Hand-over after the visit to a builder of bagging lines for feed, flour and cement works.

They end their line at a pick-up table and want the stacking machine from us: a four-axis palletizing robot arm for filled paper bags, with its stand and a fork gripper. Today two men a shift stack by hand. With our other line builders I count on 300 a year.

What it must do:
- Bags of 25 to 30 kg, about 720 mm long, 380 to 480 wide and 100 to 130 thick; 400 an hour, stacked seven high on pallets 130 high.
- Pick from their existing table: 60 mm rollers at 87 mm pitch, lying across the bag.
- Carry 85 kg in the gripper, for heavier goods later. Other hands must fit, so the flange is ISO 9409-1-125-6-M10.
- Reach 2,800 mm from the swing axis at every layer, with pallets all round: 180° each way.
- Keep the load level within 2°.

Where it lives:
- Floor space 1.3 × 1.3 m. A 2-tonne fork truck sets it up.
- Three-phase 400 V, 6.5 kW on average; air at 6 bar in 12 mm tube.
- Fine dust everywhere: IP54.
- If current or air fails, neither arm nor bag may drop. ISO 10218-1 applies, and if the control fails at full speed the three main axes must still be stopped at the ends of their ranges.
- The works' own fitters change motors on site, without taking the arm apart.

Works cost: at most €32,000 without the control cabinet.

For whoever designs it: we have turning, milling, grinding, sheet and tube work, welding, painting and assembly in house. Outside we can call on foundries for sand, gravity and pressure casting, forges, extruders, moulders, gear cutters, heat treaters, platers, board makers and the usual drive and pneumatics dealers.

---

**1. The load at the end of a long arm**

The gripper will weigh about 49 kg, so the flange carries 134 kg. With about 40 kg of wrist, 174 kg hangs on the forearm's tip. The forks reach 559 mm below the flange, which therefore works from 0.7 m above the floor (first layer) to about 1.6 m (over the seventh). Each bag has 9 s.

**2. Motors at the shoulder**

An elbow drive would be simplest, but motor and reducer weigh 95 kg there and add 95 × 9.81 × 1.22 = 1.1 kN m at the shoulder. That drive has no such reserve (section 3). So both motors face each other across the turret: one turns the lower arm, the other a 400 mm crank, whose link pulls the forearm's equally long tail.

A driven tilt axis could level the hand, but needs a fifth motor, reducer and brake at the worst place. Two more parallelograms do it without power.

**3. Arm lengths and torque**

Lower arm 1,220, forearm 1,450, shoulder 270 out, tool axis 250 beyond the wrist. The controller keeps the arms 25° from straight or folded, as the crank's lever shrinks there to 400 × sin 25° = 169 mm. The reach forward is then 3,127 mm at shoulder height and 3,080 at the lowest layer.

- Forearm, level: 174 × 9.81 × 1.45 plus its own weight = 2.8 kN m.
- Lower arm, level: about 4.6 kN m with everything beyond it.
- Drive: 35 N m × 161 × 0.85 = 4.8, rated at 4.7 kN m, with 8 at peak. The 45 N m brake holds 7.2 kN m.
- Swing: 35 × 140 × 0.85, rated at 4.1 kN m, 7 at peak. With about 2,400 kg m² at full reach, 90° takes 1.5 s. Two swings in 9 s load the motor with 7 × √(3/9) = 4.0 kN m on average.

One type of 5.5 kW motor thus drives all three axes, and one reducer type both shoulder axes, which serves the cost aim. By estimated masses the motor has only about 2% in hand, so its heating over full cycles must be measured before release. The tool axis has 1.5 kW and 57:1.

**4. Iron near the shoulder, aluminium beyond the elbow**

Base, swing plate, turret, lower arm, crank and drive link are ductile iron. The lower arm is a closed box, 180 wide and 370 deep over most of its length, with walls of about 10 mm, for stiffness. Forearm, triangle and wrist housing are A356. An iron forearm would weigh some 105 kg more and add 1.3 kN m at the shoulder.

At 300 a year, sand casting wins: die-casting tools would never pay, and weldments this size need jigs, stress relief and the same milling. It asks for 1° of draft, cored rooms with openings, and spot faces.

Each swing bends the elbow shaft sideways, by an estimated 4.5 kN m, still to be tested. At 75 mm under the inner taper bearing that is 109 MPa, so the shaft is 42CrMo4 with ground fillets.

**5. Links that keep the bag level**

The hand's overhang gives 0.41 kN m at the wrist. The upper rod's lever falls to 86 mm at the lower limit, so it carries 5 kN; its 50 × 30 × 5 tube buckles at about 70 kN. The levelling link carries 3 kN. It is bent, because with the lower arm level a straight one would pass 143 mm above the shoulder axis, inside the near cheek's 224 mm rim.

Adjustable ends could be set wrongly, so there are none. Both eyes of a link are bored in one clamping, within 0.05.

**6. A full turn that still has a stop**

A fixed stop takes its own width out of the turn. Here a dog on the swing plate tips a 60 mm pin by 18° either way in a pocket of the base, and is stopped at ±183°. A run at full speed and reach brings ½ × 2,400 × 2.23² = 6 kJ. The soft S355 pin bends and is replaced. Polyurethane buffers back up the lower arm, forearm and both fold limits.

**7. The fork hand**

- Sixteen 12 mm stainless fingers at 87 mm pitch enter the 27 mm gaps between the rollers.
- Each jaw's 50 mm cylinder pushes 1,175 N on a 62 mm lever: 73 N m. Half of 85 kg at the fingertips needs 38, and 54 with the pressers down.
- Two pressers with 125 mm stroke hold the bag down as the fingers leave.
- A driven slide for the bag's width would add cost and weight at the arm's end. So each side moves along rows of holes, and a fitter changes the width. The side boards stand 390, 430, 470 or 510 apart.
- The frame is cut plate and sawn bar in 6061, which needs drilling jigs but no moulds or dies.

**8. Standing and lifting**

At full reach the arm tips with about 10 kN m; loose, the stand would resist with 16 kN × 0.465 m = 7.4 towards its rear. So the four corner feet are anchored. The arm lifts off its stand on four fork brackets, screwed to pads on the base; two stay on. The stand has its own lifting eyes.

**9. Cables, air and dust**

The harness rises through the hollow swing reducer in a 108 mm bore, with 1.3 m between clamps to take the twist. A 48 mm conduit follows the links to the wrist box. A free loop round the hand's adapter allows one turn each way. Without current the valves shut the jaws; a non-return valve keeps their air.

**Making**

- Iron and aluminium castings: sand cast, milled, bored, painted.
- The arm's pivot shafts and pins: turned, ground on their seats, blackened.
- Stand, levelling links, welded stops: plate, bar and tube, cut, welded, painted. The links' eyes are milled, and bored after welding.
- Gripper plates and bars: cut or sawn, drilled in jigs, anodised. Its fingers and jaw shafts are stainless bar.
- Bought: motors, reducers, bearings, seals, cylinders, valves, buffers, plugs.

**Assembly and service**

1. Weld and paint the stand.
2. Join swing plate, reducer, turret and base; lower the swing motor in; bolt the unit to the stand.
3. Lower arm and crank together between the cheeks, then push the reducers in from outside.
4. Fit elbow shaft, forearm, triangle and wrist; pin the links and check the flange's level.
5. Screw on the gripper, lay cables, grease, and zero the main axes with gauge pins.

For service, each input gear's seal runs on a hub larger than the teeth (55 over 50 mm at the shoulder), so a motor lifts out with its gear. Its brake goes with it, so the arm is propped first. A prop can slip, so locking pins from the cheeks into lower arm and crank must hold 4.6 and 2.8 kN m; their size has to be worked out. They go in only where the holes meet: if a failed motor can't turn the arm there, a hoist must carry it while the brake is released.

**Check against the brief**

- 400 bags an hour: two swings of 90° take 3 s of 9, and two of 180° take 4.3; to be tested.
- 85 kg: held at rest, with 73 N m in the jaws against 54, but missed in a hard stop on the way down, which can use up that margin at (73 − 54) ÷ 38 = 0.5 g. So the jaws need 63 mm cylinders: 0.6 × 3,117 × 0.062 = 116 N m, for more width, height and weight in the hand. Their room between hangers and beams has to be worked out, as they must still pass the other jaw's hub with the boards at 390. Their margin lasts to (116 − 54) ÷ 38 = 1.6 g of braking; how hard the brakes stop the arm must be measured. The level lower arm needs 4.6 of 4.7 kN m by estimated masses, without the heavier cylinders; to be tested. There is no balancer, so it shouldn't dwell there.
- Bag sizes: met with the 50 mm cylinders; boards 390 to 510 apart, and the pressers still reach a bag 81 mm thick.
- Roller table: met while the fingers are set straight, with 7.5 mm on each side; only a nut's friction keeps a finger from turning. A flat or pin at each socket must do that instead, and isn't in the model yet.
- Tool flange: circle, threads, pin and 80 H7 recess met; the recess is 6 mm deep, to be checked against the standard.
- Reach 2,800: met, 3,080 at the worst layer.
- 180° each way: met, as the stops stand at ±183°.
- Level within 2°: estimated 1.25° at worst, as links and triangle yield; to be tested.
- Floor: met, 1,150 × 1,140 over the feet.
- 2-tonne truck: 1,545 kg estimated in all, lifted in two parts; to be weighed.
- 400 V and air in 12 mm tube: met, with 400 V motors, a 12 mm inlet and cylinders reckoned at 6 bar.
- 6.5 kW average: to be tested.
- IP54: intended for motors, plugs, joints and wrist box, to be tested; missed in the base, which is open to the turret's neck through the cable tube, and below through the stand's 350 mm window. The encoders' battery board sits there. A gasketed box in the base, with cable glands, must enclose it and the sockets' backs, and the battery hatch in front needs a gasket too; room for the leads' bends has to be worked out.
- Loss of current or air: brakes, valves and non-return valve; to be tested. Missed with 85 kg on the way down until the 63 mm cylinders are in, as the brakes then stop the arm hard.
- ISO 10218-1 and end stops: stops at both ends of the three main axes; strength to be tested. The standard's other demands, such as the stop circuits', have yet to be gone through with the control cabinet.
- Motor change: met as to leaving the arm together, but not safe until the locking pins are in.
- €32,000: not costed, which has to be done before release. Shared drives, sand castings and a gripper without moulds or dies serve it.

You won't find the 63 mm jaw cylinders, the locking pins, the flats or pins that keep the fingers straight, or the box in the base and the hatch's gasket, in the model below yet. They hold up its release: people could be hurt without the stronger jaws and the arm lock, a finger that has turned would strike the rollers, and there is fine dust in every works that the machine is meant for.

design.py (build123d, millimetres) builds the pieces and their assembly, and ends with product, the parts list, where each made piece names the folder of its shop programs. Part 1 of 6:

FILE: design.py
"""Four-axis sack palletizer with three parallelograms, on its stand, with a fork gripper."""
import math
from collections import defaultdict
from contextlib import contextmanager
from functools import cache
from typing import NamedTuple

from build123d import *


UP, DOWN = Vector(0, 0, 1), Vector(0, 0, -1)
EAST, WEST, NORTH, SOUTH = Vector(1, 0, 0), Vector(-1, 0, 0), Vector(0, 1, 0), Vector(0, -1, 0)
PITCH = {3: 0.5, 4: 0.7, 5: 0.8, 6: 1, 8: 1.25, 10: 1.5, 12: 1.75, 16: 2, 20: 2.5}
CLEAR = {3: 3.4, 4: 4.5, 5: 5.5, 6: 6.6, 8: 9, 10: 11, 12: 13.5, 16: 17.5, 20: 22}
DRAFT = 1  # degrees, on all castings
SPOT = 2  # depth of a spot face in a casting
EDGE_BREAK, CAST_BREAK = 0.5, 1  # chamfers on the cut edges of pieces too large to tumble: in plate, and where a cut face meets a cast skin
SLIP = 0.02  # off a shaft that is pushed into its seat
CENTRED, PINION_CENTRED = 0.05, 0.1  # across the zone in which the axis of a motor's seat lies to its reducer's: in line with it, and beside it with a spur pinion
SHRINK, PIN_SHRINK = 0.08, 0.06  # on the elbow shaft and the drive link's pins, which are chilled, and grip as they warm
RING_PRESS, CUP_PRESS = 0.03, 0.06  # off the seat of a bearing's ring, in iron or steel and in aluminium


def polar(r, angle):
    return r * math.cos(math.radians(angle)), r * math.sin(math.radians(angle))


def ring(d, count, z=0, start=0, at=(0, 0)):
    return [Vector(*at, z) + Vector(*polar(d / 2, start + 360 * k / count)) for k in range(count)]


def grid(xs, ys, z=0):
    return [Vector(x, y, z) for x in xs for y in ys]


def both(size):
    return -size, size


class Holes(NamedTuple):
    """Like holes or round seats. They start at spots, on a face that looks along out."""
    spots: list
    out: Vector
    d: float
    depth: float
    kind: str = "drill"  # drill, tap, ream, mill (a recess), seat (a bore that fits) or mouth (only a hole's rim is broken)
    through: bool = False
    head: tuple = ()  # counterbore (d, depth) or countersink (d,)
    lead: float = 0  # lead-in chamfer
    pitch: float = 0  # if not coarse


def tapped(spots, out, d, depth, through=False, pitch=0):
    return Holes(spots, out, d, depth, "tap", through, pitch=pitch)


def clearance(spots, out, screw, depth, head=()):
    return Holes(spots, out, CLEAR[screw], depth, "drill", True, head)


def seat(spot, out, d, depth, through=False, lead=1):
    return Holes([Vector(spot)], out, d, depth, "seat", through, lead=lead)


def recess(spot, out, d, depth, through=False):
    return Holes([Vector(spot)], out, d, depth, "mill", through)


def mouths(holes, far=False):
    """The broken rims of holes that lie open to the hand: where they start, or at their far end."""
    spots, out = ([p - holes.out * holes.depth for p in holes.spots], -holes.out) if far else (holes.spots, holes.out)
    return Holes(spots, out, holes.d, 2 * EDGE_BREAK, "mouth", lead=EDGE_BREAK)


class Turned(NamedTuple):
    """A round piece along z: steps of (diameter, length) from start upward. An inside diameter of 0 is solid."""
    outside: list
    inside: list = []
    start: float = 0
    edge: float = 0.5


# ---------------------------------------------------------------- axes and pose
# Links are drawn in side view: x along the link, y above or behind it, z toward the near shoulder motor.
STAND_TURN, STAND_H = 22, 325
TURRET_Z = 704  # underside of the turret
SHOULDER_OUT, SHOULDER_UP = 270, 556
LOWER_ARM, FOREARM, CRANK = 1220, 1450, 400
LEAN, DROP, HAND_TURN = 21, 28, 22
LEAN_RANGE, DROP_RANGE = (-45, 90), (-15, 120)
FOLD = 25  # the controller keeps the arms so far from folding flat
ANCHOR = polar(400, 159)  # levelling link, from the shoulder and from the elbow
LEVER = polar(250, 40)  # upper rod, from the elbow and from the wrist pivot
TOOL_OUT, TOOL_SIDE, TOOL_DROP = 250, 190, 90
ARM_W, FOREARM_W, FOREARM_SIDE = 180, 140, 149  # FOREARM_SIDE: its near face
LINK_FACE, ROD_FACE = 175, -93  # faces that carry the pins of the levelling link and of the upper rod
GAUGE_LEAN, GAUGE_DROP = 68, 10  # the pose in which pins through the cheeks zero axes 2 and 3

# ---------------------------------------------------------------- stand
TOP_T, TOP_X, TOP_Y, TOP_CORNERS = 25, 420, (-550, 400), (70, 30)
LEG, LEG_WALL, LEG_X, LEG_Y, MIDDLE_LEG_Y = 100, 6, 335, (-460, 345), 235
FOOT_T, FOOT, FOOT_OUT = 20, 300, (90, 65)
TONGUE = 70  # of the rear feet, behind their legs
RAIL, RAIL_WALL, RAIL_Z = 60, 4, 130
LEG_L = STAND_H - TOP_T - FOOT_T
SIDE_RAIL_L, CROSS_RAIL_L = LEG_Y[1] - LEG_Y[0] - LEG, 2 * LEG_X - LEG
FOOT_ANCHORS = grid(both(105), both(105), FOOT_T)[:3]
PAD_ANCHORS = [Vector(TONGUE + 15, TONGUE + 15, FOOT_T)]
BASE_BOLTS = grid((*both(265), *both(320)), both(255))
BASE_WASHER = (21, 37, 3)
STAND_EYES = [Vector(-380, -195, 0), Vector(380, 195, 0)]
STAND_WINDOW, KEY_WAY = 350, Vector(242.5, 0)  # under the base: to its screws and its grease outlet, and for a key to the turret's screws
STAND_TOP_HOLES = [tapped(BASE_BOLTS, UP, 20, TOP_T, True), tapped(STAND_EYES, UP, 16, TOP_T, True)]
STAND_TOP_MOUTHS = [mouths(holes, far=True) for holes in STAND_TOP_HOLES]
FOOT_HOLES = [Holes(FOOT_ANCHORS, UP, 18, FOOT_T, through=True)]
PAD_HOLES = [Holes(PAD_ANCHORS, UP, 18, FOOT_T, through=True)]


class Clip(NamedTuple):
    """A rubber-lined P-clip. Its screw stands on the origin, and the bundle runs along x."""
    d: float
    band: float
    screw: int

    @property
    def middle(self):
        return Vector(0, self.d / 2 + 12, self.d / 2 + 2.5)


class Strip(NamedTuple):
    """A bent strip: its middle line in xy through corners, its width along z."""
    corners: list
    t: float
    width: float
    radius: float


# It takes four brackets to lift the arm, unbolted from its stand. Each has two screws of its own, in a pad on a foot of the base.
# Two are left on
FORK_PAD_D, FORK_PAD_H, FORK_PAD_AT = 100, 28, (236, 328)
FORK_SCREWS = [FORK_PAD_AT[0] + x for x in both(25)]
FORK = Strip([(186, 10), (321, 10), (321, 237), (528, 237), (528, 132)], 20, 80, 25)  # x out from the swing axis, y up from the pad
FORK_BAR_T, FORK_BAR_L = 15, FORK.corners[3][0] - FORK.corners[1][0] - FORK.t
FORK_HOLES = [clearance([Vector(x, FORK.t, FORK.width / 2) for x in FORK_SCREWS], NORTH, 16, FORK.t)]


# ---------------------------------------------------------------- bought drives
class Reducer(NamedTuple):
    """Two-stage cycloidal reducer. z runs from the flange's motor side to the output face."""
    flange: float
    flange_t: float
    body: float
    length: float
    bore: float  # of the case
    out: float  # carrier
    hollow: float
    screws: list  # through the flange
    screw: int
    crank_r: float
    crank_d: float
    sun: float  # gear that drives the crankshafts
    post_r: float
    ratio: int
    seal: tuple  # on the input gear's hub, which is larger than the tips of its teeth
    o_ring: tuple = ()  # bore and cord, in a groove of the flange's face


class Motor(NamedTuple):
    """AC servo motor with brake and encoder. The shaft points to +z from the flange face; the plugs look to -y."""
    side: float
    flange_t: float
    spigot: float
    circle: float
    screw: int
    shaft: float
    shaft_l: float
    length: float
    cover_l: float
    rotor: float
    plugs: tuple  # threads of the power and the encoder socket
    end_screw: int


SWING_RING, SHOULDER_RING, WRIST_RING = 485, 372, 155
SWING = Reducer(520, 30, 440, 130, 400, 356, 140.1, ring(SWING_RING, 16, 0, 11.25), 12, 128, 40, 152, 155, 140, (70, 90, 10), (455, 4))
SHOULDER = Reducer(400, 30, 345, 119, 316, 280, 53, ring(SHOULDER_RING, 24), 12, 90, 36, 50, 120, 161, (55, 72, 8))
WRIST = Reducer(170, 14, 138, 52, 124, 104, 30, ring(WRIST_RING, 12, 0, 15), 8, 35, 14, 28, 40, 57, (32, 47, 7), (132, 2.5))
BIG_MOTOR = Motor(180, 18, 114.3, 200, 12, 35, 79, 275, 50, 100, (36, 22), 8)
SMALL_MOTOR = Motor(100, 10, 95, 115, 6, 19, 32, 122, 36, 56, (20, 16), 6)
REDUCERS, MOTORS = {"Swing": SWING, "Shoulder": SHOULDER, "Wrist": WRIST}, {"Large": BIG_MOTOR, "Small": SMALL_MOTOR}
POST_ANGLES, POST_SPREAD, GEAR_END = (60, 180, 300), 16, 6
SWING_MOTOR_R, SWING_STAGE = 160, 4
SWING_PINION = 2 * SWING_MOTOR_R / (1 + SWING_STAGE)
SWING_OUTLET = Vector(*polar(150, 30))  # grease leaves each upright reducer by a plug in its output face
CARRIER_PIN = Vector(42, 0)  # clocks the tool flange


def gland(o_ring):
    """Middle, width and depth of an O-ring's groove: the ring hugs its inner wall, is squeezed by 22% and fills three quarters."""
    bore, cord = o_ring
    width = round(1.37 * cord, 1)
    return bore + width, width, round(0.78 * cord, 1)


def output_screws(reducer, z):
    return [Vector(*polar(reducer.post_r, a + k * POST_SPREAD), z) for a in POST_ANGLES for k in (-1, 0, 1)]


def motor_screws(motor, z=0, at=(0, 0)):
    return ring(motor.circle, 4, z, 45, at)


def mirrored(spots):
    """The same spots, seen from a part that lies upside down on them."""
    return [Vector(p.X, -p.Y, p.Z) for p in spots]


# ---------------------------------------------------------------- base and swing unit
BASE_D, BASE_H, BASE_WALL, BASE_FOOT, BASE_EDGE, FOOT_BLEND = 660, 315, 16, 22, 355, 12
BASE_FOOT_PLAN = [(BASE_EDGE, 225), (BASE_EDGE, 315), (285, 384), (180, 384), (180, 240), (270, 130)]
FORK_PADS = grid(both(FORK_PAD_AT[0]), both(FORK_PAD_AT[1]), FORK_PAD_H + SPOT)
SKIRT, SKIRT_H = BASE_D + 3, 124  # the drum is a little wider below its seam
SWING_PLATE_D, SWING_PLATE_T, SWING_LIP, GEAR_ROOM, SWING_DECK = 540, 89, 5, 440, 32
SWING_Z = TURRET_Z - SWING_PLATE_T + SWING_LIP  # motor side of the swing reducer
DECK_TOP = SWING_Z - SWING.length - STAND_H
DECK_T, DECK_PILOT = 28, 5
PORT_Y, PORT_W, PORT_H, WINDOW = 335, 316, 114, (250, 76, 59)  # connector pad and its window (wide, high, middle)
PORT_BEVEL = 4  # cast on the pad's top edge; 1 of it is left when the pad is faced
PORT_SCREWS = [Vector(x, PORT_Y, z) for x in (-142, 0, 142) for z in (WINDOW[2] - 46, WINDOW[2] + 46)]
COVER_RING, COVER_RING_T = (668, 548), 20
RIM = 630  # middle of the drum's wall
COVER_RING_SCREWS = [Vector(*polar(RIM / 2, angle)) for angle in range(-75, 90, 30)]  # of one half, whose middle lies along x
# Swing stop: a dog on the turret's rear tips a pin from end to end of a pocket on the base's front, and is stopped by it 3 degrees past either end of the range.
# In a run at full speed and reach, 6 kJ, the pin bends by 25 degrees over the pocket's edge with about 110 kN at the dog, and is then replaced
DOG, DOG_T = [(-228, 105), (-305, 54), (-440, 30)], 40  # half of its plan
STOP_PIN_R, STOP_PIN_D, STOP_PIN_LEAN, STOP_SLEEVE = 372, 60, 18, (50, 70, 100)
STOP_PIVOT, STOP_PIVOT_SEAT, STOP_PIVOT_Z = (20, 100), 19.96, 50  # an m6 dowel, pressed into both walls of the pocket
STOP_PIN = Turned([(STOP_PIN_D, 310), (STOP_SLEEVE[0] + 1, STOP_SLEEVE[2])], start=-35, edge=2)  # z from its pivot
STOP_PIN_HOLES = [Holes([SOUTH * STOP_PIN_D / 2], SOUTH, STOP_PIVOT[0] + 0.2, STOP_PIN_D, through=True)]
STOP_POCKET_H, STOP_POCKET_W, STOP_POCKET_WALL, STOP_POCKET_LAND = 180, STOP_PIN_D + 2, 28, 25
STOP_POCKET_FACE = STOP_PIN_R + STOP_POCKET_W / 2 + 22


def stop_way(z):
    """How far the leaning stop pin reaches from the pocket's middle at that height."""
    lean = math.radians(STOP_PIN_LEAN)
    return (z - STOP_PIVOT_Z) * math.tan(lean) + STOP_PIN_D / 2 / math.cos(lean)


SWING_GAUGE = Vector(RIM / 2, 0)  # a pin through the dog into the drum's rim zeroes axis 1
HARNESS_CLIP, HARNESS_R, HARNESS_ANGLE = Clip(50, 15, 6), 235, 150  # under the deck
HARNESS_CLIP_AT = Rot(0, 0, HARNESS_ANGLE) * Plane((HARNESS_R - HARNESS_CLIP.middle.Y, 0, DECK_TOP - DECK_T - SPOT), x_dir=NORTH, z_dir=DOWN).location
TUBE_D, TUBE_SEAT, TUBE_BORE = 120, 122, 108
TUBE_FLANGE, TUBE_SCREWS = (148, 5), ring(136, 4, 0, 45)
TUBE_HOLES = [clearance([p + DOWN * TUBE_FLANGE[1] for p in TUBE_SCREWS], DOWN, 5, TUBE_FLANGE[1])]
DECK_O_RING, TUBE_O_RING, TUBE_LAND = (170, 4), (117, 3), 11  # they close the swing reducer's grease room below
TUBE_L = TURRET_Z + 10 - STAND_H - DECK_TOP + DECK_T
CABLE_TUBE = Turned([TUBE_FLANGE, (TUBE_SEAT - 0.1, TUBE_LAND), (TUBE_SEAT - 2 * gland(TUBE_O_RING)[2], 4), (TUBE_SEAT - 0.1, TUBE_LAND), (TUBE_D, TUBE_L - 2 * TUBE_LAND - 4)], [(TUBE_BORE, 0)], -TUBE_FLANGE[1])
BASE_HOLES = [
    seat((0, 0, DECK_TOP + DECK_PILOT), UP, SWING.out, DECK_PILOT),
    seat((0, 0, DECK_TOP), UP, TUBE_SEAT, DECK_T, True, 0),
    Holes([p + UP * (BASE_FOOT + SPOT) for p in BASE_BOLTS], UP, 44, SPOT, "mill"),
    clearance([p + UP * BASE_FOOT for p in BASE_BOLTS], UP, 20, BASE_FOOT),
    tapped([p.rotate(Axis.Z, turn) + UP * BASE_H for turn in both(90) for p in COVER_RING_SCREWS], UP, 10, 22),
    clearance(mirrored(output_screws(SWING, DECK_TOP)), UP, 16, DECK_T),
    recess((0, 0, DECK_TOP - DECK_T - SPOT), DOWN, SWING.out, SPOT),
    tapped(PORT_SCREWS, NORTH, 6, 14),
    tapped([p + UP * (DECK_TOP - DECK_T) for p in TUBE_SCREWS], DOWN, 5, 14),
    seat((0, 0, DECK_TOP - DECK_T), DOWN, TUBE_SEAT, 2),  # lead-in for the tube's O-ring
    Holes(mirrored([SWING_OUTLET + UP * DECK_TOP]), UP, 20, DECK_T, through=True),
    Holes([KEY_WAY + UP * (DECK_TOP - DECK_T - SPOT)], DOWN, 22, DECK_T + SPOT - 8, through=True),  # it also drains the well
    tapped([HARNESS_CLIP_AT.position], DOWN, HARNESS_CLIP.screw, 12),
    Holes([SWING_GAUGE.rotate(Axis.Z, 90) + UP * BASE_H], UP, 8, 16, "ream"),
    Holes(FORK_PADS, UP, FORK_PAD_D + 4, SPOT, "mill"),
    tapped(grid([s * x for s in (-1, 1) for x in FORK_SCREWS], both(FORK_PAD_AT[1]), FORK_PAD_H), UP, 16, FORK_PAD_H, True),
    Holes([Vector(0, -STOP_POCKET_FACE, STOP_PIVOT_Z)], SOUTH, STOP_PIVOT_SEAT, STOP_POCKET_FACE - BASE_D / 2 + BASE_WALL + 2, "ream", True),
]
FORK_PAD_MOUTHS = mouths(BASE_HOLES[15])
COVER_RING_HOLES = [clearance([p + UP * COVER_RING_T for p in COVER_RING_SCREWS], UP, 10, COVER_RING_T, (22.6,)), clearance([SWING_GAUGE + UP * COVER_RING_T], UP, 10, COVER_RING_T)]
SWING_SCREWS = [p for p in SWING.screws if p.X > -SWING_RING / 2 + 10]  # up into the turret; x points forward
SWING_STAYS = [p for p in SWING.screws if p not in SWING_SCREWS]  # behind the motor, into the plate alone
SWING_DOWELS = [Vector(0, y, 0) for y in both(SWING_RING / 2)]
GEAR_BEARING, GEAR_FLOAT = (140, 175, 18), 0.5  # 6828, one over the centre gear, and one under it that comes with the reducer
GEAR_BEARING_Z, LOWER_GEAR_BEARING_Z = -18, 21  # from the swing plate's top, and down from the reducer's flange
# The harness's upper clip, on the swing axis over the cable tube: x out from the axis, y up
HARNESS_TOP, HARNESS_FACE = 60, HARNESS_CLIP.middle.Z
HARNESS_BRACKET = Strip([(135, 2), (84, 2), (84, 38), (HARNESS_FACE + 2, 38), (HARNESS_FACE + 2, HARNESS_TOP + 16)], 4, 40, 4)
HARNESS_BRACKET_AT = Plane((0, HARNESS_BRACKET.width / 2 - HARNESS_CLIP.middle.Y, 0), x_dir=EAST, z_dir=SOUTH).location
HARNESS_BRACKET_HOLES = [clearance([Vector(116, HARNESS_BRACKET.t, z) for z in (10, 30)], NORTH, 8, HARNESS_BRACKET.t),
                         tapped([Vector(HARNESS_FACE, HARNESS_TOP, HARNESS_BRACKET.width / 2)], WEST, HARNESS_CLIP.screw, HARNESS_BRACKET.t, True)]
SWING_PLATE_HOLES = [
    seat((0, 0, -SWING_DECK), DOWN, GEAR_BEARING[1] - RING_PRESS, SWING_DECK + GEAR_BEARING_Z),
    recess((0, 0, GEAR_BEARING_Z), DOWN, GEAR_BEARING[1] - 11, 1.5),
    seat((0, 0, -SWING_PLATE_T), DOWN, SWING.flange, SWING_LIP),
    tapped([p + DOWN * (SWING_PLATE_T - SWING_LIP) for p in SWING_STAYS], DOWN, 12, 24),
    seat((0, 0, 0), UP, 140, 13),
    recess((0, 0, -13), UP, TUBE_D + 6, -GEAR_BEARING_Z - 14.5, True),
    seat((-SWING_MOTOR_R, 0, 0), UP, BIG_MOTOR.spigot, 6, lead=0.5),
    seat((-SWING_MOTOR_R, 0, -6), UP, *SWING.seal[1:]),
    recess((-SWING_MOTOR_R, 0, -6 - SWING.seal[2]), UP, SWING.seal[0] + 4, SWING_DECK - 6 - SWING.seal[2], True),
    tapped(motor_screws(BIG_MOTOR, 0, (-SWING_MOTOR_R, 0)), UP, 12, 20),
    clearance(SWING_SCREWS, UP, 12, SWING_PLATE_T - SWING_LIP),
    Holes(SWING_DOWELS, UP, 12, 18, "ream"),
    tapped([(HARNESS_BRACKET_AT * Pos(p - NORTH * HARNESS_BRACKET.t)).position for p in HARNESS_BRACKET_HOLES[0].spots], UP, 8, 14),
    Holes([-SWING_GAUGE], UP, 8, DOG_T, "ream", True),
    tapped([Vector(60, y, 0) for y in both(110)], UP, 10, SWING_DECK, True),  # grease in, and air out
]

# Connector plate: x across, y up from the window's middle, z out of the base
PORT_PLATE = (PORT_W - 16, 108, 5)
SOCKET, SOCKET_CUT, SOCKET_X = (43, 93), (35, 60), (-92, -35)  # heavy-duty connector, size 10B
SOCKET_SCREWS = grid(both(16), both(41.5))
AIR_INLET, PORT_EARTH = (5, -22), (5, 24)
EARTH_STUD = 11  # to each side of its wall
BATTERY_BOARD, BATTERY_AT = (90, 70, 1.6), (73, 0)
HATCH, HATCH_SCREWS = (104, 98, 4), grid(both(30), both(43))  # it carries the battery board, and comes off alone
BATTERY_POSTS, STANDOFF = grid(both(40), both(30)), 10
CELL_AT, CELL_PEGS = (-22, 15), [Vector(2.75, 6), Vector(49.23, -6)]  # Keystone 2460 holder, from its plus pin
PORT_PLATE_HOLES = [
    clearance([Vector(-p.X, p.Z - WINDOW[2], PORT_PLATE[2]) for p in PORT_SCREWS], UP, 6, PORT_PLATE[2]),
    tapped([p + Vector(x, 0, PORT_PLATE[2]) for x in SOCKET_X for p in SOCKET_SCREWS], UP, 4, PORT_PLATE[2], True),
    tapped([p + Vector(*BATTERY_AT, PORT_PLATE[2]) for p in HATCH_SCREWS], UP, 4, PORT_PLATE[2], True),
    Holes([Vector(*AIR_INLET, PORT_PLATE[2])], UP, 20.5, PORT_PLATE[2], through=True),
    clearance([Vector(*PORT_EARTH, PORT_PLATE[2])], UP, 6, PORT_PLATE[2]),
]
HATCH_HOLES = [clearance([p + UP * HATCH[2] for p in HATCH_SCREWS], UP, 4, HATCH[2]), tapped([p + UP * HATCH[2] for p in BATTERY_POSTS], UP, 3, HATCH[2], True)]

# ---------------------------------------------------------------- turret: x forward, y up from its underside
NEAR_CHEEK, FAR_CHEEK = (95, 225), (-345, -250)
CHEEK_R, BODY_Y, DECK_Y, TURRET_WALL = 224, 221, 296, 20
HUB = (SHOULDER_OUT, SHOULDER_UP)
CHEEK = [(-150, BODY_Y + 20, 20), (365, BODY_Y + 20, 20), (486, 304, 10), (486, 680, 10), (*HUB, CHEEK_R), (-120, 425, 30), (-172, 320, 30)]
CHEEK_POCKET = [(-145, 241), (358, 241), (470, 312), (470, 556), (100, 655), (-122, 425), (-175, 320)]
LUG_PIN = (HUB[0] + ANCHOR[0], HUB[1] + ANCHOR[1])
LUG_TOP, CHEEK_TOP = 756, 774  # the turret rests on flats at CHEEK_TOP while its flange is faced
LUG = [(-172, 340, 15), (70, 560, 15), (-70, LUG_TOP - 10, 15), (-165, LUG_TOP - 10, 15)]
NECK = [(198, 0), (195, 110), (90, 205), (-95, 205), (-200, 106), (-203, 0)]  # half of the plan (x, z)
NECK_WINDOWS = [(115, 135, 90, 130, 1), (115, 135, 90, 130, -1), (-137, 125, 76, 110, 1)]  # x, y, wide, high, side
FLANGE_T, MOTOR_WAY = 28, 105
PLATE_T = 20  # motor plate
BUFFER = (80, 30, 12)  # across, high, stud
CRANK_STOP, ARM_STOPS = Vector(-112, 349, -185), [Vector(400, 279, z) for z in both(42)]
STOP_SEAT, STOP_WAY = (355, 442), (-100, NEAR_CHEEK[0])  # the deck is solid under the arm's buffers and ends just ahead of them, so that they are squeezed by half before metal meets
GAUGE_D, NEAR_GAUGE, FAR_GAUGE = 12, (255, -37), (235, 180 - GAUGE_DROP)  # from the shoulder, radius and angle
GAUGES = [Vector(*HUB, z) + Vector(*polar(*gauge)) for gauge, z in ((NEAR_GAUGE, NEAR_CHEEK[1]), (FAR_GAUGE, FAR_CHEEK[0]))]
LIFT_EYES = [Vector(HUB[0] + 24, CHEEK_TOP, z) for z in (130, -272)]  # threads for lifting the turret
STOP_AT = Vector(-117, LUG_TOP, (NEAR_CHEEK[0] + LINK_FACE) / 2)
STOP_SCREWS, STOP_DOWEL = grid((42,), both(20)), Vector(-45, 0)
GUARD_X, GUARD_D, GUARD_R = -30, 25, 60
GUARD_SCREWS = [Vector(GUARD_X, y, FAR_CHEEK[0]) for y in (460, 280)]
NAME_PLATE, NAME_AT = (120, 90, 1), (-15, 120)
NAME_SCREWS = [Vector(x, 0, NAME_PLATE[2]) for x in both(52)]
NAME_PLATE_HOLES = [clearance(NAME_SCREWS, UP, 3, NAME_PLATE[2])]


class Eye(NamedTuple):
    """A link end: sealed double-row bearing on a pin. z runs out from the cast face that carries the pin"""
    bore: float
    od: float
    width: float
    r: float
    gap: float  # to the cast face
    depth: float  # of the pin's seat
    screw_l: float

    @property
    def floor(self):
        return self.gap + EYE_LIP

    @property
    def face(self):
        return self.floor + self.width

    @property
    def screws(self):
        return ring(self.od / 2 + self.r + 1, 4, 0, 45)


EYE_LIP, WASHER_T, EYE_NECK = 3, 10, (62, 84)
SMALL_EYE, LARGE_EYE = Eye(35, 72, 27, 48, 4, 26, 90), Eye(50, 90, 30.2, 60, 6, 50, 35)  # 3207, 3210
PIN_WALL = 48  # what carries a rod's pin in the light castings
# A drive pin is shrunk in, and a screw from behind draws its wide collar on to the casting, so that the link's pull can't open the seat
DRIVE_COLLAR, DRIVE_SCREW, DRIVE_SCREW_WASHER = 78, 16, (17, 40, 6)
EYES = {"Rod": SMALL_EYE, "Drive": LARGE_EYE}


def pin_seat(eye, spot, out, thickness):
    """Spot face and bore for a link pin. Under a rod's pin is the thread for its screw, and under a drive pin the way for one from behind."""
    spot, floor = Vector(spot), SPOT + eye.depth
    under = [spot - out * floor], out
    collar, screw = (eye.bore + 11, tapped(*under, 12, thickness - floor, True)) if eye is SMALL_EYE else (DRIVE_COLLAR, clearance(*under, DRIVE_SCREW, thickness - floor))
    return [recess(spot, out, collar + 6, SPOT), seat(spot - out * SPOT, out, eye.bore, eye.depth), screw]


def washer_seat(spot):
    return recess(spot, DOWN, DRIVE_SCREW_WASHER[1] + 4, SPOT)


def eye_seat(eye, at):
    return [seat((*at, eye.face), UP, eye.od - RING_PRESS, eye.width), recess((*at, eye.floor), UP, eye.od - 8, EYE_LIP, True),
            tapped([p + Vector(*at, eye.face) for p in eye.screws], UP, 5, 11)]


def link_pin(eye, fit, inside=(), collar=()):
    shoulder = eye.bore + 11, SPOT + eye.floor - sum(length for _, length in collar)
    return Turned([(eye.bore + fit, eye.depth - 1), *collar, shoulder, (eye.bore, eye.width - 0.5)], inside, 1 - eye.depth - SPOT)


ROD_PIN, DRIVE_PIN = link_pin(SMALL_EYE, -SLIP, [(CLEAR[12], 0)]), link_pin(LARGE_EYE, PIN_SHRINK, collar=[(DRIVE_COLLAR, 9)])
DRIVE_PIN_HOLES = [tapped([UP * (LARGE_EYE.face - 0.5)], UP, 12, 28), tapped([UP * DRIVE_PIN.start], DOWN, DRIVE_SCREW, 31)]


def end_washer(eye):
    return Turned([(eye.bore + 11, WASHER_T)], [(CLEAR[12], 0)])


def eye_cap(eye):
    return Turned([(2 * eye.r, 4), (eye.od - 2, 10)], [(eye.od - 10, 11.5), (0, 2.5)])


def cheek_seat(z, out, thickness):
    depth = PLATE_T + SHOULDER.flange_t
    floor = Vector(*HUB, z) - out * depth
    return [seat((*HUB, z), out, SHOULDER.flange, depth), recess(floor, out, SHOULDER.body + 2, thickness - depth, True),
            tapped([p + floor for p in SHOULDER.screws], out, 12, 24)]


TURRET_HOLES = [
    *cheek_seat(NEAR_CHEEK[1], UP, NEAR_CHEEK[1] - NEAR_CHEEK[0]),
    *cheek_seat(FAR_CHEEK[0], DOWN, FAR_CHEEK[1] - FAR_CHEEK[0]),
    *pin_seat(SMALL_EYE, (*LUG_PIN, LINK_FACE), UP, LINK_FACE - NEAR_CHEEK[0]),
    tapped([Vector(*NAME_AT, NECK[2][1] - NAME_PLATE[2]) + p for p in NAME_SCREWS], UP, 3, 8),
    tapped(GUARD_SCREWS, DOWN, 8, 18, True),
    tapped([Vector(p.X, 0, -p.Y) for p in SWING_SCREWS], SOUTH, 12, FLANGE_T, True),
    Holes([Vector(p.X, 0, -p.Y) for p in SWING_DOWELS], SOUTH, 12, 14, "ream"),
    tapped([STOP_AT + Vector(p.X, 0, p.Y) for p in STOP_SCREWS], NORTH, 16, 28),
    Holes([STOP_AT + STOP_DOWEL], NORTH, 16, 20, "ream"),
    Holes(LIFT_EYES, NORTH, 38, SPOT, "mill", lead=EDGE_BREAK),
    tapped([p + SOUTH * SPOT for p in LIFT_EYES], NORTH, 16, 27),
]
CONDUIT_PLATE = (110, 156, 4)  # over the neck's rear window; it holds the conduit's start
CONDUIT_PLATE_SCREWS = grid((0,), both(66))
CONDUIT_PLATE_HOLES = [clearance([p + UP * CONDUIT_PLATE[2] for p in CONDUIT_PLATE_SCREWS], UP, 6, CONDUIT_PLATE[2]), Holes([UP * CONDUIT_PLATE[2]], UP, 32.5, CONDUIT_PLATE[2], through=True)]
NECK_FACET = [Vector(x, NECK_WINDOWS[2][1], z) for x, z in NECK[3:5]]
CONDUIT_FACE = Plane(NECK_FACET[0] * 0.6 + NECK_FACET[1] * 0.4, x_dir=NECK_FACET[0] - NECK_FACET[1], z_dir=(NECK_FACET[0] - NECK_FACET[1]).cross(NORTH))
TURRET_GAUGE_HOLES = [Holes([spot], out, GAUGE_D, cheek[1] - cheek[0], "ream", True) for spot, out, cheek in zip(GAUGES, (UP, DOWN), (NEAR_CHEEK, FAR_CHEEK))]
LIFT_EYE_MOUTHS, GAUGE_MOUTHS = mouths(TURRET_HOLES[-1]), [mouths(holes) for holes in TURRET_GAUGE_HOLES]
TURRET_PAD_HOLES = [tapped([CRANK_STOP, *ARM_STOPS], NORTH, BUFFER[2], 18), tapped([CONDUIT_FACE.from_local_coords(p) for p in CONDUIT_PLATE_SCREWS], CONDUIT_FACE.z_dir, 6, 14)]
GREASE_PORTS = ring(280, 6, PLATE_T)  # grease goes in by the lowest, and out by the highest
O_RING = (326, 4)
O_RING_GROOVE = gland(O_RING)
# The plate's pilot centres the motor on the reducer's own bore, so its rim stands clear of the turret
MOTOR_PLATE_D, MOTOR_PLATE_BORE, MOTOR_PILOT = SHOULDER.flange - 0.6, 60, (SHOULDER.bore - SLIP, 3)
MOTOR_BOSS = (350, 5)  # inside the ring of screws, whose heads stand on the ledge round it
PLATE_LEDGE = PLATE_T - MOTOR_BOSS[1]
MOTOR_PLATE = Turned([MOTOR_PILOT, (MOTOR_PLATE_D, PLATE_LEDGE), MOTOR_BOSS], start=-MOTOR_PILOT[1])
MOTOR_PLATE_HOLES = [
    seat((0, 0, PLATE_T), UP, BIG_MOTOR.spigot, 6, lead=0.5),
    seat((0, 0, PLATE_T - 6), UP, *SHOULDER.seal[1:]),
    clearance([p + UP * PLATE_LEDGE for p in SHOULDER.screws], UP, 12, PLATE_LEDGE),
    tapped(motor_screws(BIG_MOTOR, PLATE_T), UP, 12, PLATE_T + MOTOR_PILOT[1], True),
    seat((0, 0, MOTOR_PLATE.start), DOWN, MOTOR_PLATE_BORE, PLATE_T + MOTOR_PILOT[1], True, 0),
]
MOTOR_PLATE_PORTS = [tapped(GREASE_PORTS, UP, 10, PLATE_T + MOTOR_PILOT[1], True)]

# Rear stop of the lower arm, welded. In a run at full speed its bar bends, before screws or dowel give
STOP_FOOT, STOP_BAR, STOP_BAR_L, STOP_BAR_X, STOP_LEAN, STOP_HEAD = (150, 80, 25), 50, 255, -24, 58, (100, 50, 130)
STOP_REACH, STOP_PLAY, PAD_H = 680, 16, 14  # along the arm, and past the end of its range
STOP_FOOT_HOLES = [clearance([p + UP * STOP_FOOT[2] for p in STOP_SCREWS], UP, 16, STOP_FOOT[2]), Holes([STOP_DOWEL], DOWN, 16, STOP_FOOT[2], "ream", True)]
STOP_HEAD_HOLES = [tapped([Vector(0, -STOP_HEAD[1] / 2, -35)], SOUTH, 10, 18)]

# Guard bail beside the far motor, (out from the cheek, up)
GUARD = [(0, 430), (0, 1290), (365, 630), (0, 350), (0, 250)]


# ---------------------------------------------------------------- arms
class Pivot(NamedTuple):
    """Two taper roller bearings, back to back, under a cap. Their cups are pressed in from both sides. z runs out from the cap's face"""
    bore: float
    od: float
    width: float
    cup: float
    floors: tuple  # depths of the two faces of the hub's shoulder, between the cups
    seal: tuple
    nut: tuple  # across, thick, pitch
    cap: float
    screw: int

    @property
    def screws(self):
        return ring((self.cap + self.od) / 2 + 2, 6, 0, 30)

    @property
    def shoulder(self):
        return self.floors[1] + self.width


MAIN_PIVOT = Pivot(65, 100, 23, 17.5, (27.5, 94.5), (75, 100, 10), (85, 12, 2), 132, 6)  # 32013, KM13
SIDE_PIVOT = Pivot(50, 80, 20, 15.5, (18.5, 28.5), (60, 80, 8), (70, 11, 1.5), 108, 5)  # 32010, KM10
# Each swing bends the elbow shaft to and fro under the forearm's inner bearing, so that one is larger than the outer
ELBOW_INNER, CAGE_ROOM = MAIN_PIVOT._replace(bore=75, od=115, width=25, cup=19, seal=(85, 115, 13)), 6  # 32015
PIVOTS, CAP_T, CAP_END = {"Forearm": MAIN_PIVOT, "Elbow": ELBOW_INNER, "Triangle": SIDE_PIVOT}, 8, 6


def pivot_seat(pivot, spot, out, length, inner=None):
    """All that is cut in a hub of that length, whose cast face is at spot. A larger inner bearing has a recess behind its cup, for its cage."""
    face, d, (near, far) = Vector(spot) - out * SPOT, pivot.od - CUP_PRESS, pivot.floors
    cage = [recess(face - out * far, -out, inner.od - 8, CAGE_ROOM)] if inner else []
    return [recess(spot, out, pivot.cap + 2, SPOT), seat(face, out, d, near), tapped([face + p for p in pivot.screws], out, pivot.screw, 2.5 * pivot.screw),
            recess(face - out * near, out, pivot.od - 8, far - near, True), seat(Vector(spot) - out * length, -out, (inner or pivot).od - CUP_PRESS, length - SPOT - far), *cage]


def pivot_cap(pivot):
    room = pivot.nut[1] + pivot.width - pivot.floors[0] + 4
    return Turned([(pivot.cap, CAP_T), (pivot.od + 4, room + CAP_END - CAP_T)], [(pivot.od - 2, room), (0, CAP_END)])


def pivot_cap_holes(pivot):
    """For its screws, and for the grease nipple; spent grease leaves past the seal's lip, which points outward."""
    top = sum(length for _, length in pivot_cap(pivot).outside)
    return [clearance([p + UP * CAP_T for p in pivot.screws], UP, pivot.screw, CAP_T), tapped([UP * top], UP, 6, CAP_END, True)]


ARM_FRONT, ARM_BACK, ARM_HUB, ARM_WALL = 235, 135, 190, 10
ARM_SIDE = [(0, 0, ARM_HUB), (46, -200, -12), (72, 12 - ARM_FRONT, 12), (1062, 14 - ARM_FRONT, 14), (1262, -146, 14), (1312, -35, 18), (1312, 55, 18), (1235, ARM_BACK - 25, 25), (165, ARM_BACK + 30, -30)]
ARM_ROOM = [(88, -208), (345, -208), (385, -224), (1060, -224), (1260, -147), (1310, -35), (1310, 55), (1238, 124), (160, 124), (160, -60), (88, -130)]
ARM_TOP, LAMP_Y = 1330, 10
HUB_WALL, ELBOW_BORE, ELBOW_BOSS = 35, 80, 124
ARM_COVER, ARM_COVER_X, ARM_COVER_Y = (250, 160, 8), 205, 4 - ARM_FRONT
COVER_SEAT = (ARM_COVER_X - 170, ARM_COVER_X + ARM_COVER[0] / 2 + 12)
ARM_COVER_SCREWS = grid((0, 105), (-60, -20, 20, 60))
ARM_WINDOW = (ARM_COVER_X + 52, 62, 90)  # under the cover
CORE_HOLE, ARM_CORE_HOLES = 50, (290, 1000)  # in the back
LEDGE, LEDGE_X = (30, 160, 20), 55
CRANK_BEARING, CRANK_FLOAT = (120, 180, 28), 3  # 6024 of clearance C4, tight on the crank; its outer ring floats in the arm
# Fold stops on the far side: one catches the crank's lever and one the forearm's tail, 2 degrees past FOLD. z runs out from the arm, and y toward what it catches
FOLD_X, FOLD_Y, FOLD_SLOPE = 405, 9, 30  # from the shoulder, and from the elbow
FOLD_PAD, FOLD_BOSS = (200, 17), (36, 28)  # in the arm's wall, across and thick: under each stop, and round each of its screws
FOLD_SEATS = [Plane((x, FOLD_Y, SPOT - ARM_W / 2), x_dir=(*polar(-1, s * FOLD_SLOPE), 0), z_dir=DOWN) for x, s in ((FOLD_X, 1), (LOWER_ARM - FOLD_X, -1))]
FOLD_PLATE, FOLD_SCREWS, FOLD_BLOCK = (150, 116, 20), grid(both(55), both(36)), (70, 40, 90)
FOLD_BLOCK_AT = Vector(0, 36, FOLD_PLATE[2])
FOLD_PLATE_HOLES = [clearance([p + UP * FOLD_PLATE[2] for p in FOLD_SCREWS], UP, 16, FOLD_PLATE[2])]
FOLD_BLOCK_HOLES = [tapped([Vector(0, FOLD_BLOCK[1] / 2, 57)], NORTH, BUFFER[2], 18)]
ARM_HOLES = [
    seat((0, 0, ARM_W / 2), UP, SHOULDER.out, 4),
    tapped(mirrored(output_screws(SHOULDER, ARM_W / 2 - 4)), UP, 16, HUB_WALL - 4, True),
    seat((0, 0, -ARM_W / 2), DOWN, CRANK_BEARING[1], CRANK_BEARING[2] + CRANK_FLOAT),
    *[recess((LOWER_ARM, 0, s * ARM_W / 2), UP * s, 104, SPOT) for s in (1, -1)],
    seat((LOWER_ARM, 0, SPOT - ARM_W / 2), DOWN, ELBOW_BORE, ARM_W - 2 * SPOT, True),
    tapped([Vector(ARM_COVER_X + p.X, ARM_COVER_Y, p.Y) for p in ARM_COVER_SCREWS], SOUTH, 10, 23, True),
    Holes([at.origin + DOWN * SPOT for at in FOLD_SEATS], DOWN, 186, SPOT, "mill"),
    tapped([at.from_local_coords(p) for at in FOLD_SEATS for p in FOLD_SCREWS], DOWN, 16, FOLD_BOSS[1] - SPOT, True),
    Holes([Vector(*polar(NEAR_GAUGE[0], NEAR_GAUGE[1] + GAUGE_LEAN - 90), ARM_W / 2)], UP, GAUGE_D, 16, "ream"),
]
LAMP_HOLES = [tapped([Vector(ARM_TOP, LAMP_Y, 0)], EAST, 20, 20, True, 1.5)]
ARM_COVER_HOLES = [clearance([p + UP * ARM_COVER[2] for p in ARM_COVER_SCREWS], UP, 10, ARM_COVER[2]), Holes([Vector(-95, 0, ARM_COVER[2])], UP, 9, ARM_COVER[2], through=True)]

# Crank: z from its parting, which is the far face of its lever
CRANK_T = 56
CRANK_Z = -FOREARM_SIDE - CRANK_T
CRANK_BACK, CRANK_FRONT = -40, 110
CRANK_DOME = [(205, 0), (203, 30), (194, 58), (180, 78), (167, 86), (165, CRANK_FRONT)]
CRANK_ROOM = [(186, 32), (178, 54), (165, 70), (150, 78), (146, CRANK_FRONT - 16)]
CRANK_THROAT = 14  # the room flares into the spigot's bore, so that the root is no heavier than the roof that feeds it
CRANK_OUTPUT = FAR_CHEEK[0] + PLATE_T + SHOULDER.length - CRANK_Z
SPIGOT, SPIGOT_ROOT = CRANK_BEARING[0] + RING_PRESS, -ARM_W / 2 - CRANK_Z
CRANK_BOSS = (84, 16)  # behind the drive pin, across and high
# Lower stop of axis 3: two buffers on a heel of the crank meet an anvil in the far cheek, HEEL_PLAY degrees past the end of the range. x runs out from the shoulder, along the anvil's face
ANVIL_ANGLE, ANVIL_R, ANVIL_T, ANVIL_Z = 190, (210, 310), 36, CRANK_Z - 4
HEEL_BUFFER, HEEL_BUFFER_R, HEEL_PLAY = (40, 30, 8), (228, 270), 1
HEEL = [(190, HEEL_BUFFER[1]), (294, HEEL_BUFFER[1]), (288, 66), (160, 112)]
HEEL_AT, HEEL_FRONT = Rot(0, 0, ANVIL_ANGLE - 180 + DROP_RANGE[1] + HEEL_PLAY), 20
HEEL_WAY = ((HUB[0] - 170, HUB[0] + 170), (FAR_CHEEK[1], CRANK_Z + HEEL_FRONT + 10))  # x and z of the notch in the turret's deck
HEEL_HOLES = [tapped([(HEEL_AT * Pos(r, HEEL_BUFFER[1], CRANK_BACK / 2 - 1)).position for r in HEEL_BUFFER_R], (HEEL_AT * Pos(SOUTH)).position, HEEL_BUFFER[2], 14)]
CRANK_HOLES = [
    seat((0, 0, CRANK_OUTPUT - 4), DOWN, SHOULDER.out, 4),
    tapped(output_screws(SHOULDER, CRANK_OUTPUT), DOWN, 16, CRANK_ROOM[0][1] - CRANK_OUTPUT, True),
    Holes([Vector(FAR_GAUGE[0], 0)], DOWN, GAUGE_D, 16, "ream"),
    washer_seat((CRANK, 0, -CRANK_BOSS[1])),
    *pin_seat(LARGE_EYE, (CRANK, 0, CRANK_T), UP, CRANK_T + CRANK_BOSS[1]),
]

# Drive link, bowed to pass the crank's hub: z from its parting
DRIVE_LINK_T, DRIVE_LINK_Z, DRIVE_BOW = 36, LARGE_EYE.gap + 18, 103
DRIVE_LINK = [(0, 0, 62), (400, DRIVE_BOW - 643, -600), (LOWER_ARM, 0, 62), (380, DRIVE_BOW - 557, 600)]
DRIVE_LINK_HOLES = [h._replace(spots=[p + DOWN * DRIVE_LINK_Z for p in h.spots]) for x in (0, LOWER_ARM)
                    for h in [recess((x, 0, LARGE_EYE.gap + DRIVE_LINK_T), UP, 2 * LARGE_EYE.r + 4, LARGE_EYE.gap + DRIVE_LINK_T - LARGE_EYE.face), *eye_seat(LARGE_EYE, (x, 0))]]

# Forearm: z from its parting
FOREARM_Z, FOREARM_WALL = -FOREARM_SIDE - FOREARM_W / 2, 11
FOREARM_BELLY, TIP_R = 106, 70
FOREARM_HUB = (230, 14)  # on its near face, at the elbow
TAIL_WALL, TAIL_POST = 64, (56, 26)  # the drive pin's boss, and the cored post behind it that its screw passes
# Behind its tip the back is hollowed, to clear the wrist motor until the lower stop's buffers are squeezed by two thirds
FOREARM_SIDE_VIEW = [(-CRANK, 0, 58), (-70, 40 - FOREARM_BELLY, 40), (135, 40 - FOREARM_BELLY, 40), (640, -72, -60), (1170, -200, -200), (FOREARM, 0, TIP_R),
                     (1270, 270, -200), (1030, -2, 150), (830, 22, 150), (330, 742, -600), (-150, 130, 30)]
FOREARM_ROOM = [(-330, -50), (-70, -94), (135, -94), (630, -1), (1190, 12), (1340, -22), (1380, -34), (1380, 58), (1258, 58), (1185, 73), (1085, 124), (1035, 137), (830, 159), (330, 130), (-150, 147), (-330, 72)]
FOREARM_CORE_HOLES = [(-210, 25), (380, 40), (1060, 72)]  # in the far side
FOREARM_HUBS = [(0, FOREARM_W + FOREARM_HUB[1]), (FOREARM, FOREARM_W)]  # where, and how long
FOREARM_HOLES = [*(holes for (x, length), inner in zip(FOREARM_HUBS, (ELBOW_INNER, None)) for holes in pivot_seat(MAIN_PIVOT, (x, 0, -FOREARM_W / 2), DOWN, length, inner)),
                 washer_seat((-CRANK, 0, -FOREARM_W / 2)), *pin_seat(LARGE_EYE, (-CRANK, 0, FOREARM_W / 2), UP, FOREARM_W)[:2]]
PIVOT_FACE = FOREARM_Z - FOREARM_W / 2 + SPOT

# Triangle: z from its parting
TRIANGLE_Z, TRIANGLE_T, TRIANGLE_HUB, BOSS_R = 134, 48, (107, 168), 42
TRIANGLE = [(0, 0, 62), (*LEVER, BOSS_R), (*ANCHOR, BOSS_R)]
CROSS_BOSS, ROOT_BLEND = 78, 16
CONDUIT, CLIP_OFFSET, CLIP_SCREW = 48, (42, 29), 5
SHELF = Strip([(2.5, 0), (2.5, 47.5), (135, 47.5)], 5, 130, 5)  # conduit bracket: out from the triangle, up
SHELF_AT = (-40, 140)
SHELF_SCREWS = [Vector(SHELF.t, 16, z) for z in (25, 105)]
SHELF_CLIPS = [Vector(52, 50, z) for z in (18, 112)]
SHELF_SPARES = [Vector(x, 50, z) for x in (70, 106) for z in (52, 118)]  # for the user's own lines
SHELF_HOLES = [clearance(SHELF_SCREWS, EAST, 8, SHELF.t), tapped(SHELF_CLIPS, NORTH, CLIP_SCREW, SHELF.t, True), clearance(SHELF_SPARES, NORTH, 8, SHELF.t)]
TRIANGLE_HOLES = [
    *pivot_seat(SIDE_PIVOT, (0, 0, TRIANGLE_HUB[1] - TRIANGLE_Z), UP, TRIANGLE_HUB[1] - TRIANGLE_HUB[0]),
    *pin_seat(SMALL_EYE, (*ANCHOR, LINK_FACE - TRIANGLE_Z), UP, PIN_WALL),
    *pin_seat(SMALL_EYE, (*LEVER, ROD_FACE - TRIANGLE_Z), DOWN, PIN_WALL),
    tapped([Vector(SHELF_AT[0] + SHELF.width - p.Z, SHELF_AT[1] + p.Y, TRIANGLE_T / 2) for p in SHELF_SCREWS], UP, 8, 18),
]
CLIP_ARM, CLIP_ARM_Z = (130, 26, 5), 70 - TRIANGLE_Z  # holds the conduit ahead of the cross boss
CLIP_ARM_SCREWS, CLIP_ARM_TIP = grid((-50, -22), (0,), CLIP_ARM[2]), Vector(52, 0, CLIP_ARM[2])
CLIP_ARM_HOLES = [clearance(CLIP_ARM_SCREWS, UP, 6, CLIP_ARM[2]), tapped([CLIP_ARM_TIP], UP, CLIP_SCREW, CLIP_ARM[2], True)]
CLIP_ARM_FACE = Plane((LEVER[0] + 36, LEVER[1] - CROSS_BOSS / 2 - CLIP_ARM_Z * math.tan(math.radians(DRAFT)), CLIP_ARM_Z), x_dir=EAST, z_dir=(0, *polar(-1, DRAFT)))
TRIANGLE_CLIP_HOLES = [tapped([CLIP_ARM_FACE.from_local_coords((p.X, 0, 0)) for p in CLIP_ARM_SCREWS], CLIP_ARM_FACE.z_dir, 6, 14)]

# Shafts, with their threads as (diameter, pitch, from, to)
JOURNAL = [(65, 16), (62, 4), (65, 107.5)]
JOURNAL_END = PIVOT_FACE + MAIN_PIVOT.shoulder - sum(length for _, length in JOURNAL)
ELBOW_JOURNAL = [*JOURNAL[:2], (MAIN_PIVOT.bore, 30), (ELBOW_INNER.bore, 79.5), (ELBOW_INNER.seal[0], 73.5)]
ELBOW_SHAFT = Turned([*ELBOW_JOURNAL, (92, 6), (ELBOW_BORE + SHRINK, 168), (72, 5), (75, 19), (60, 13.5), (50, 44.5), (47.5, 3), (50, 15)], start=JOURNAL_END, edge=1)
# Ground fillets where these diameters meet a shoulder; the cone's chamfer and the lead-in of the lower arm's bore clear them
ELBOW_FILLETS = {d: 1.5 for d, _ in ELBOW_JOURNAL[2:]} | {ELBOW_BORE + SHRINK: 0.8}
ELBOW_THREADS = [(65, 2, JOURNAL_END, JOURNAL_END + 16), (75, 2, 104, 85), (50, 1.5, 180, 165)]

CLAMP_NUT = (98, 13, 2)  # KM15
WRIST_BOSS, WRIST_BOSS_R, WRIST_RECESS = -20, 70, (113, 24)
WRIST_FLANGE_Z = WRIST_BOSS - WRIST_RECESS[1]
WRIST_SHAFT = Turned([*JOURNAL, (75 - SLIP, WRIST_FLANGE_Z - PIVOT_FACE - MAIN_PIVOT.shoulder), (112, 12)], start=JOURNAL_END, edge=1)
WRIST_SHAFT_SCREWS = ring(96, 6, WRIST_FLANGE_Z, 0)
WRIST_SHAFT_HOLES = [clearance([p + UP * 12 for p in WRIST_SHAFT_SCREWS], UP, 8, 12)]

# Levelling link and upper rod: box tube between milled eyes
LINK_TUBE, ROD_TUBE, LINK_BEND_R, LINK_KINK = (60, 30, 5), (50, 30, 5), 180, (300, 215)
LINK_ANGLES = (math.degrees(math.atan2(LINK_KINK[1], LINK_KINK[0])), 180 - math.degrees(math.atan2(LINK_KINK[1], LOWER_ARM - LINK_KINK[0])))
LINK_PATH = [polar(EYE_NECK[0], LINK_ANGLES[0]), LINK_KINK, (LOWER_ARM + polar(EYE_NECK[0], LINK_ANGLES[1])[0], polar(EYE_NECK[0], LINK_ANGLES[1])[1])]
LINK_CLIPS = [Vector(LOWER_ARM, 0, LINK_TUBE[1] / 2) + Vector(*polar(s, LINK_ANGLES[1])) for s in (845, 800, 300)]
LINK_HOLES = [tapped(LINK_CLIPS, UP, CLIP_SCREW, LINK_TUBE[2], True)]
ROD_RISE = 10  # of the rod's tube over the line of its eyes, so that it clears the elbow shaft until 5 degrees past the lower stop
ROD_CLIPS = [Vector(x, -12, ROD_TUBE[1] / 2) for x in (935, 985)]
ROD_SPARES = [Vector(x, 11, ROD_TUBE[1] / 2) for x in (700, 760)]  # for the user's own lines
ROD_HOLES = [tapped(ROD_CLIPS + ROD_SPARES, UP, CLIP_SCREW, ROD_TUBE[2], True)]
EYE_HOLES = eye_seat(SMALL_EYE, (0, 0))
EYE_ROUGH, EYE_CENTRES = 60, 0.05  # the eyes are welded on with this bore; then both of a link are bored in one clamping, to its length within so much
ARM_CENTRES, LEVER_CENTRES = 0.2, 0.1  # across the zones in which the elbow shaft and the rods' pins lie, as no link can be adjusted to level the flange

# ---------------------------------------------------------------- wrist: z from the tool axis
TUB_R, TUB_TOP, TUB_BOTTOM, TUB_ROOM = 108, 12, -68, 160
LEVER_Z = (ROD_FACE + TOOL_SIDE, ROD_FACE + TOOL_SIDE + PIN_WALL)
WEB_Z, LEVER_BOSS = LEVER_Z[0] + 23, (62, 8)
# The housing is heat-treated to T6, and blended where tub, web, lever and boss meet, as each swing bends it sideways there
TUB_BLEND, TUB_END_BLEND, WEB_BLEND = 28, 36, 16
TUB_ROOT = 34  # from the pivot: the tub's back runs into the boss itself, beside its bore
TUB_PLAN = [(TOOL_OUT, 0, TUB_R), (TUB_ROOT, TUB_END_BLEND - LEVER_Z[0] - 1, -TUB_END_BLEND), (TUB_ROOT - 4, -LEVER_Z[0] - 7, 6), (TOOL_OUT, 14 - WEB_Z, 10)]
WRIST_MOTOR_Y, WRIST_REDUCER_Y = 4, -14
TOOL_AXIS = Plane((TOOL_OUT, 0, 0), x_dir=(1, 0, 0), z_dir=(0, 1, 0))
WRIST_CAP_T, WRIST_CAP_SCREWS = 4, ring(126, 2, 0, 55)
BOX_ARM = Strip([(0, 4), (269, 4), (269, 170)], 8, 45, 12)  # forward, toward the far side
BOX_ARM_AT = (90, 45)
BOX_ARM_SLOT = (8, 26, 126)  # for a cable tie: wide, long, and how far along
BOX_ARM_SCREWS = [Vector(x, BOX_ARM.t, BOX_ARM.width / 2) for x in (13, 42)]
BOX_SCREWS = [Vector(BOX_ARM.corners[1][0] - BOX_ARM.t / 2, y, BOX_ARM.width / 2) for y in (45, 150)]
BOX_ARM_HOLES = [clearance(BOX_ARM_SCREWS, NORTH, 6, BOX_ARM.t), tapped(BOX_SCREWS, WEST, 6, BOX_ARM.t, True)]


def on_tool_axis(spots):
    return [TOOL_AXIS.from_local_coords(p) for p in spots]


WRIST_HOLES = [
    recess((0, 0, WRIST_BOSS + TOOL_SIDE), UP, *WRIST_RECESS),
    seat((0, 0, WRIST_FLANGE_Z + TOOL_SIDE), UP, 75, WRIST_FLANGE_Z - ROD_FACE, True),
    tapped([p + UP * TOOL_SIDE for p in WRIST_SHAFT_SCREWS], UP, 8, 22),
    tapped([p + UP * (WRIST_BOSS + TOOL_SIDE) for p in WRIST_CAP_SCREWS], UP, 5, 12),
    *pin_seat(SMALL_EYE, (*LEVER, LEVER_Z[0]), DOWN, PIN_WALL + LEVER_BOSS[1]),
    tapped([Vector(BOX_ARM_AT[0] + p.X, BOX_ARM_AT[1] + p.Z, LEVER_Z[0]) for p in BOX_ARM_SCREWS], DOWN, 6, 16),
    recess((TOOL_OUT, TUB_BOTTOM, 0), SOUTH, WRIST.flange + 6, 40),
    seat((TOOL_OUT, TUB_BOTTOM + 40, 0), SOUTH, WRIST.flange, WRIST_REDUCER_Y - TUB_BOTTOM - 40),
    tapped(on_tool_axis([p + UP * WRIST_REDUCER_Y for p in WRIST.screws]), SOUTH, 8, 18.5),
    seat((TOOL_OUT, WRIST_REDUCER_Y, 0), SOUTH, WRIST.seal[0] + 4, WRIST_MOTOR_Y - 4 - WRIST.seal[2] - WRIST_REDUCER_Y, True, 0),  # bored with the reducer's seat; the motor's is set up from it
    recess((TOOL_OUT, TUB_TOP, 0), NORTH, 136, TUB_TOP - WRIST_MOTOR_Y),
    seat((TOOL_OUT, WRIST_MOTOR_Y, 0), NORTH, SMALL_MOTOR.spigot, 4, lead=0.5),
    seat((TOOL_OUT, WRIST_MOTOR_Y - 4, 0), NORTH, *WRIST.seal[1:]),
    tapped(on_tool_axis(motor_screws(SMALL_MOTOR, WRIST_MOTOR_Y)), NORTH, 6, WRIST_MOTOR_Y - WRIST_REDUCER_Y, True),
    tapped(on_tool_axis(ring(116, 2, WRIST_MOTOR_Y)), NORTH, 6, WRIST_MOTOR_Y - WRIST_REDUCER_Y, True),  # grease in, and air out
]
WEB_HOLES = [tapped(grid((155, 245), (-24,), WEB_Z), UP, 6, 10)]  # for the user's own fittings
TOOL_GAUGE_D = 8  # a gauge with two pins, one in the tub and one in the flange's rim, zeroes axis 4
WRIST_GAUGE_HOLES = [Holes([Vector(TOOL_OUT + TUB_R, TUB_BOTTOM + 8, 0)], EAST, TOOL_GAUGE_D, 10, "ream")]
WRIST_CAP_HOLES = [clearance([p + UP * WRIST_CAP_T for p in WRIST_CAP_SCREWS], UP, 5, WRIST_CAP_T)]

# Tool flange to ISO 9409-1-125-6-M10; z up from its face
FLANGE_H = TOOL_DROP + WRIST_REDUCER_Y - WRIST.length
TOOL_FLANGE = Turned([(160, FLANGE_H + 3)], [(80, 6), (24, FLANGE_H - 6), (WRIST.out, 3)])
FLANGE_SCREWS, TOOL_SCREWS, TOOL_PIN = ring(60, 6, 0, 30), ring(125, 6), ring(125, 1, 0, 30)
TOOL_FLANGE_HOLES = [clearance([p + UP * 6 for p in FLANGE_SCREWS], DOWN, 10, FLANGE_H - 6, (17.5, 11)), tapped(TOOL_SCREWS, DOWN, 10, 18), Holes(TOOL_PIN, DOWN, 10, 12, "ream")]
TOOL_FLANGE_PIN_HOLES = [Holes([CARRIER_PIN + UP * FLANGE_H], UP, 8, 10, "ream"), Holes([Vector(0, -TOOL_FLANGE.outside[0][0] / 2, 10)], SOUTH, TOOL_GAUGE_D, 10, "ream")]

# Wrist box: x across, y up, z forward from its back
BOX, BOX_T, BOX_SIDE, BOX_Y = (270, 150, 55), 2, 172, 18
PILLAR_L, GASKET = 55, (5, 3)  # the pillars stop the lid with its gasket squeezed by a third
BOX_PILLARS = grid(both(125), both(65))
HAND_BOARD, HAND_BOARD_AT = (110, 70, 1.6), (-45, -22)
HAND_BOARD_POSTS = grid(both(50), both(30))
BOX_INLET, BOX_OUTLETS, BOX_PORT_Z, GLAND_H = -80, (35, 70), 29, 26
BOX_LEADS, BOX_EARTH = [Vector(112, y, 0) for y in (13, 47)], (-105, 32)  # in the back
BLANK, BLANKS = (22, 30), [Vector(x, -BOX[1] / 2, BOX_PORT_Z) for x in (-88, -54, -20)]  # spare cut-outs in the bottom, with blanking plugs
SOCKET_L = 12
BOX_FIXING = [Vector(p.Y - ROD_FACE - BOX_SIDE, BOX_ARM_AT[1] + p.Z - BOX_Y, BOX_T) for p in BOX_SCREWS]
BOX_HOLES = [clearance(BOX_FIXING, UP, 6, BOX_T), clearance([p + UP * BOX_T for p in BOX_PILLARS], UP, 4, BOX_T),
             clearance([p + Vector(*HAND_BOARD_AT, BOX_T) for p in HAND_BOARD_POSTS], UP, 3, BOX_T), clearance([Vector(*BOX_EARTH, BOX_T)], UP, 6, BOX_T)]
BOX_PORTS = [Holes([Vector(BOX_INLET, BOX[1] / 2, BOX_PORT_Z)], NORTH, 32.5, BOX_T, through=True),
             Holes([Vector(x, -BOX[1] / 2, BOX_PORT_Z) for x in BOX_OUTLETS], SOUTH, 20.5, BOX_T, through=True), Holes(BOX_LEADS, DOWN, 20.5, BOX_T, through=True)]
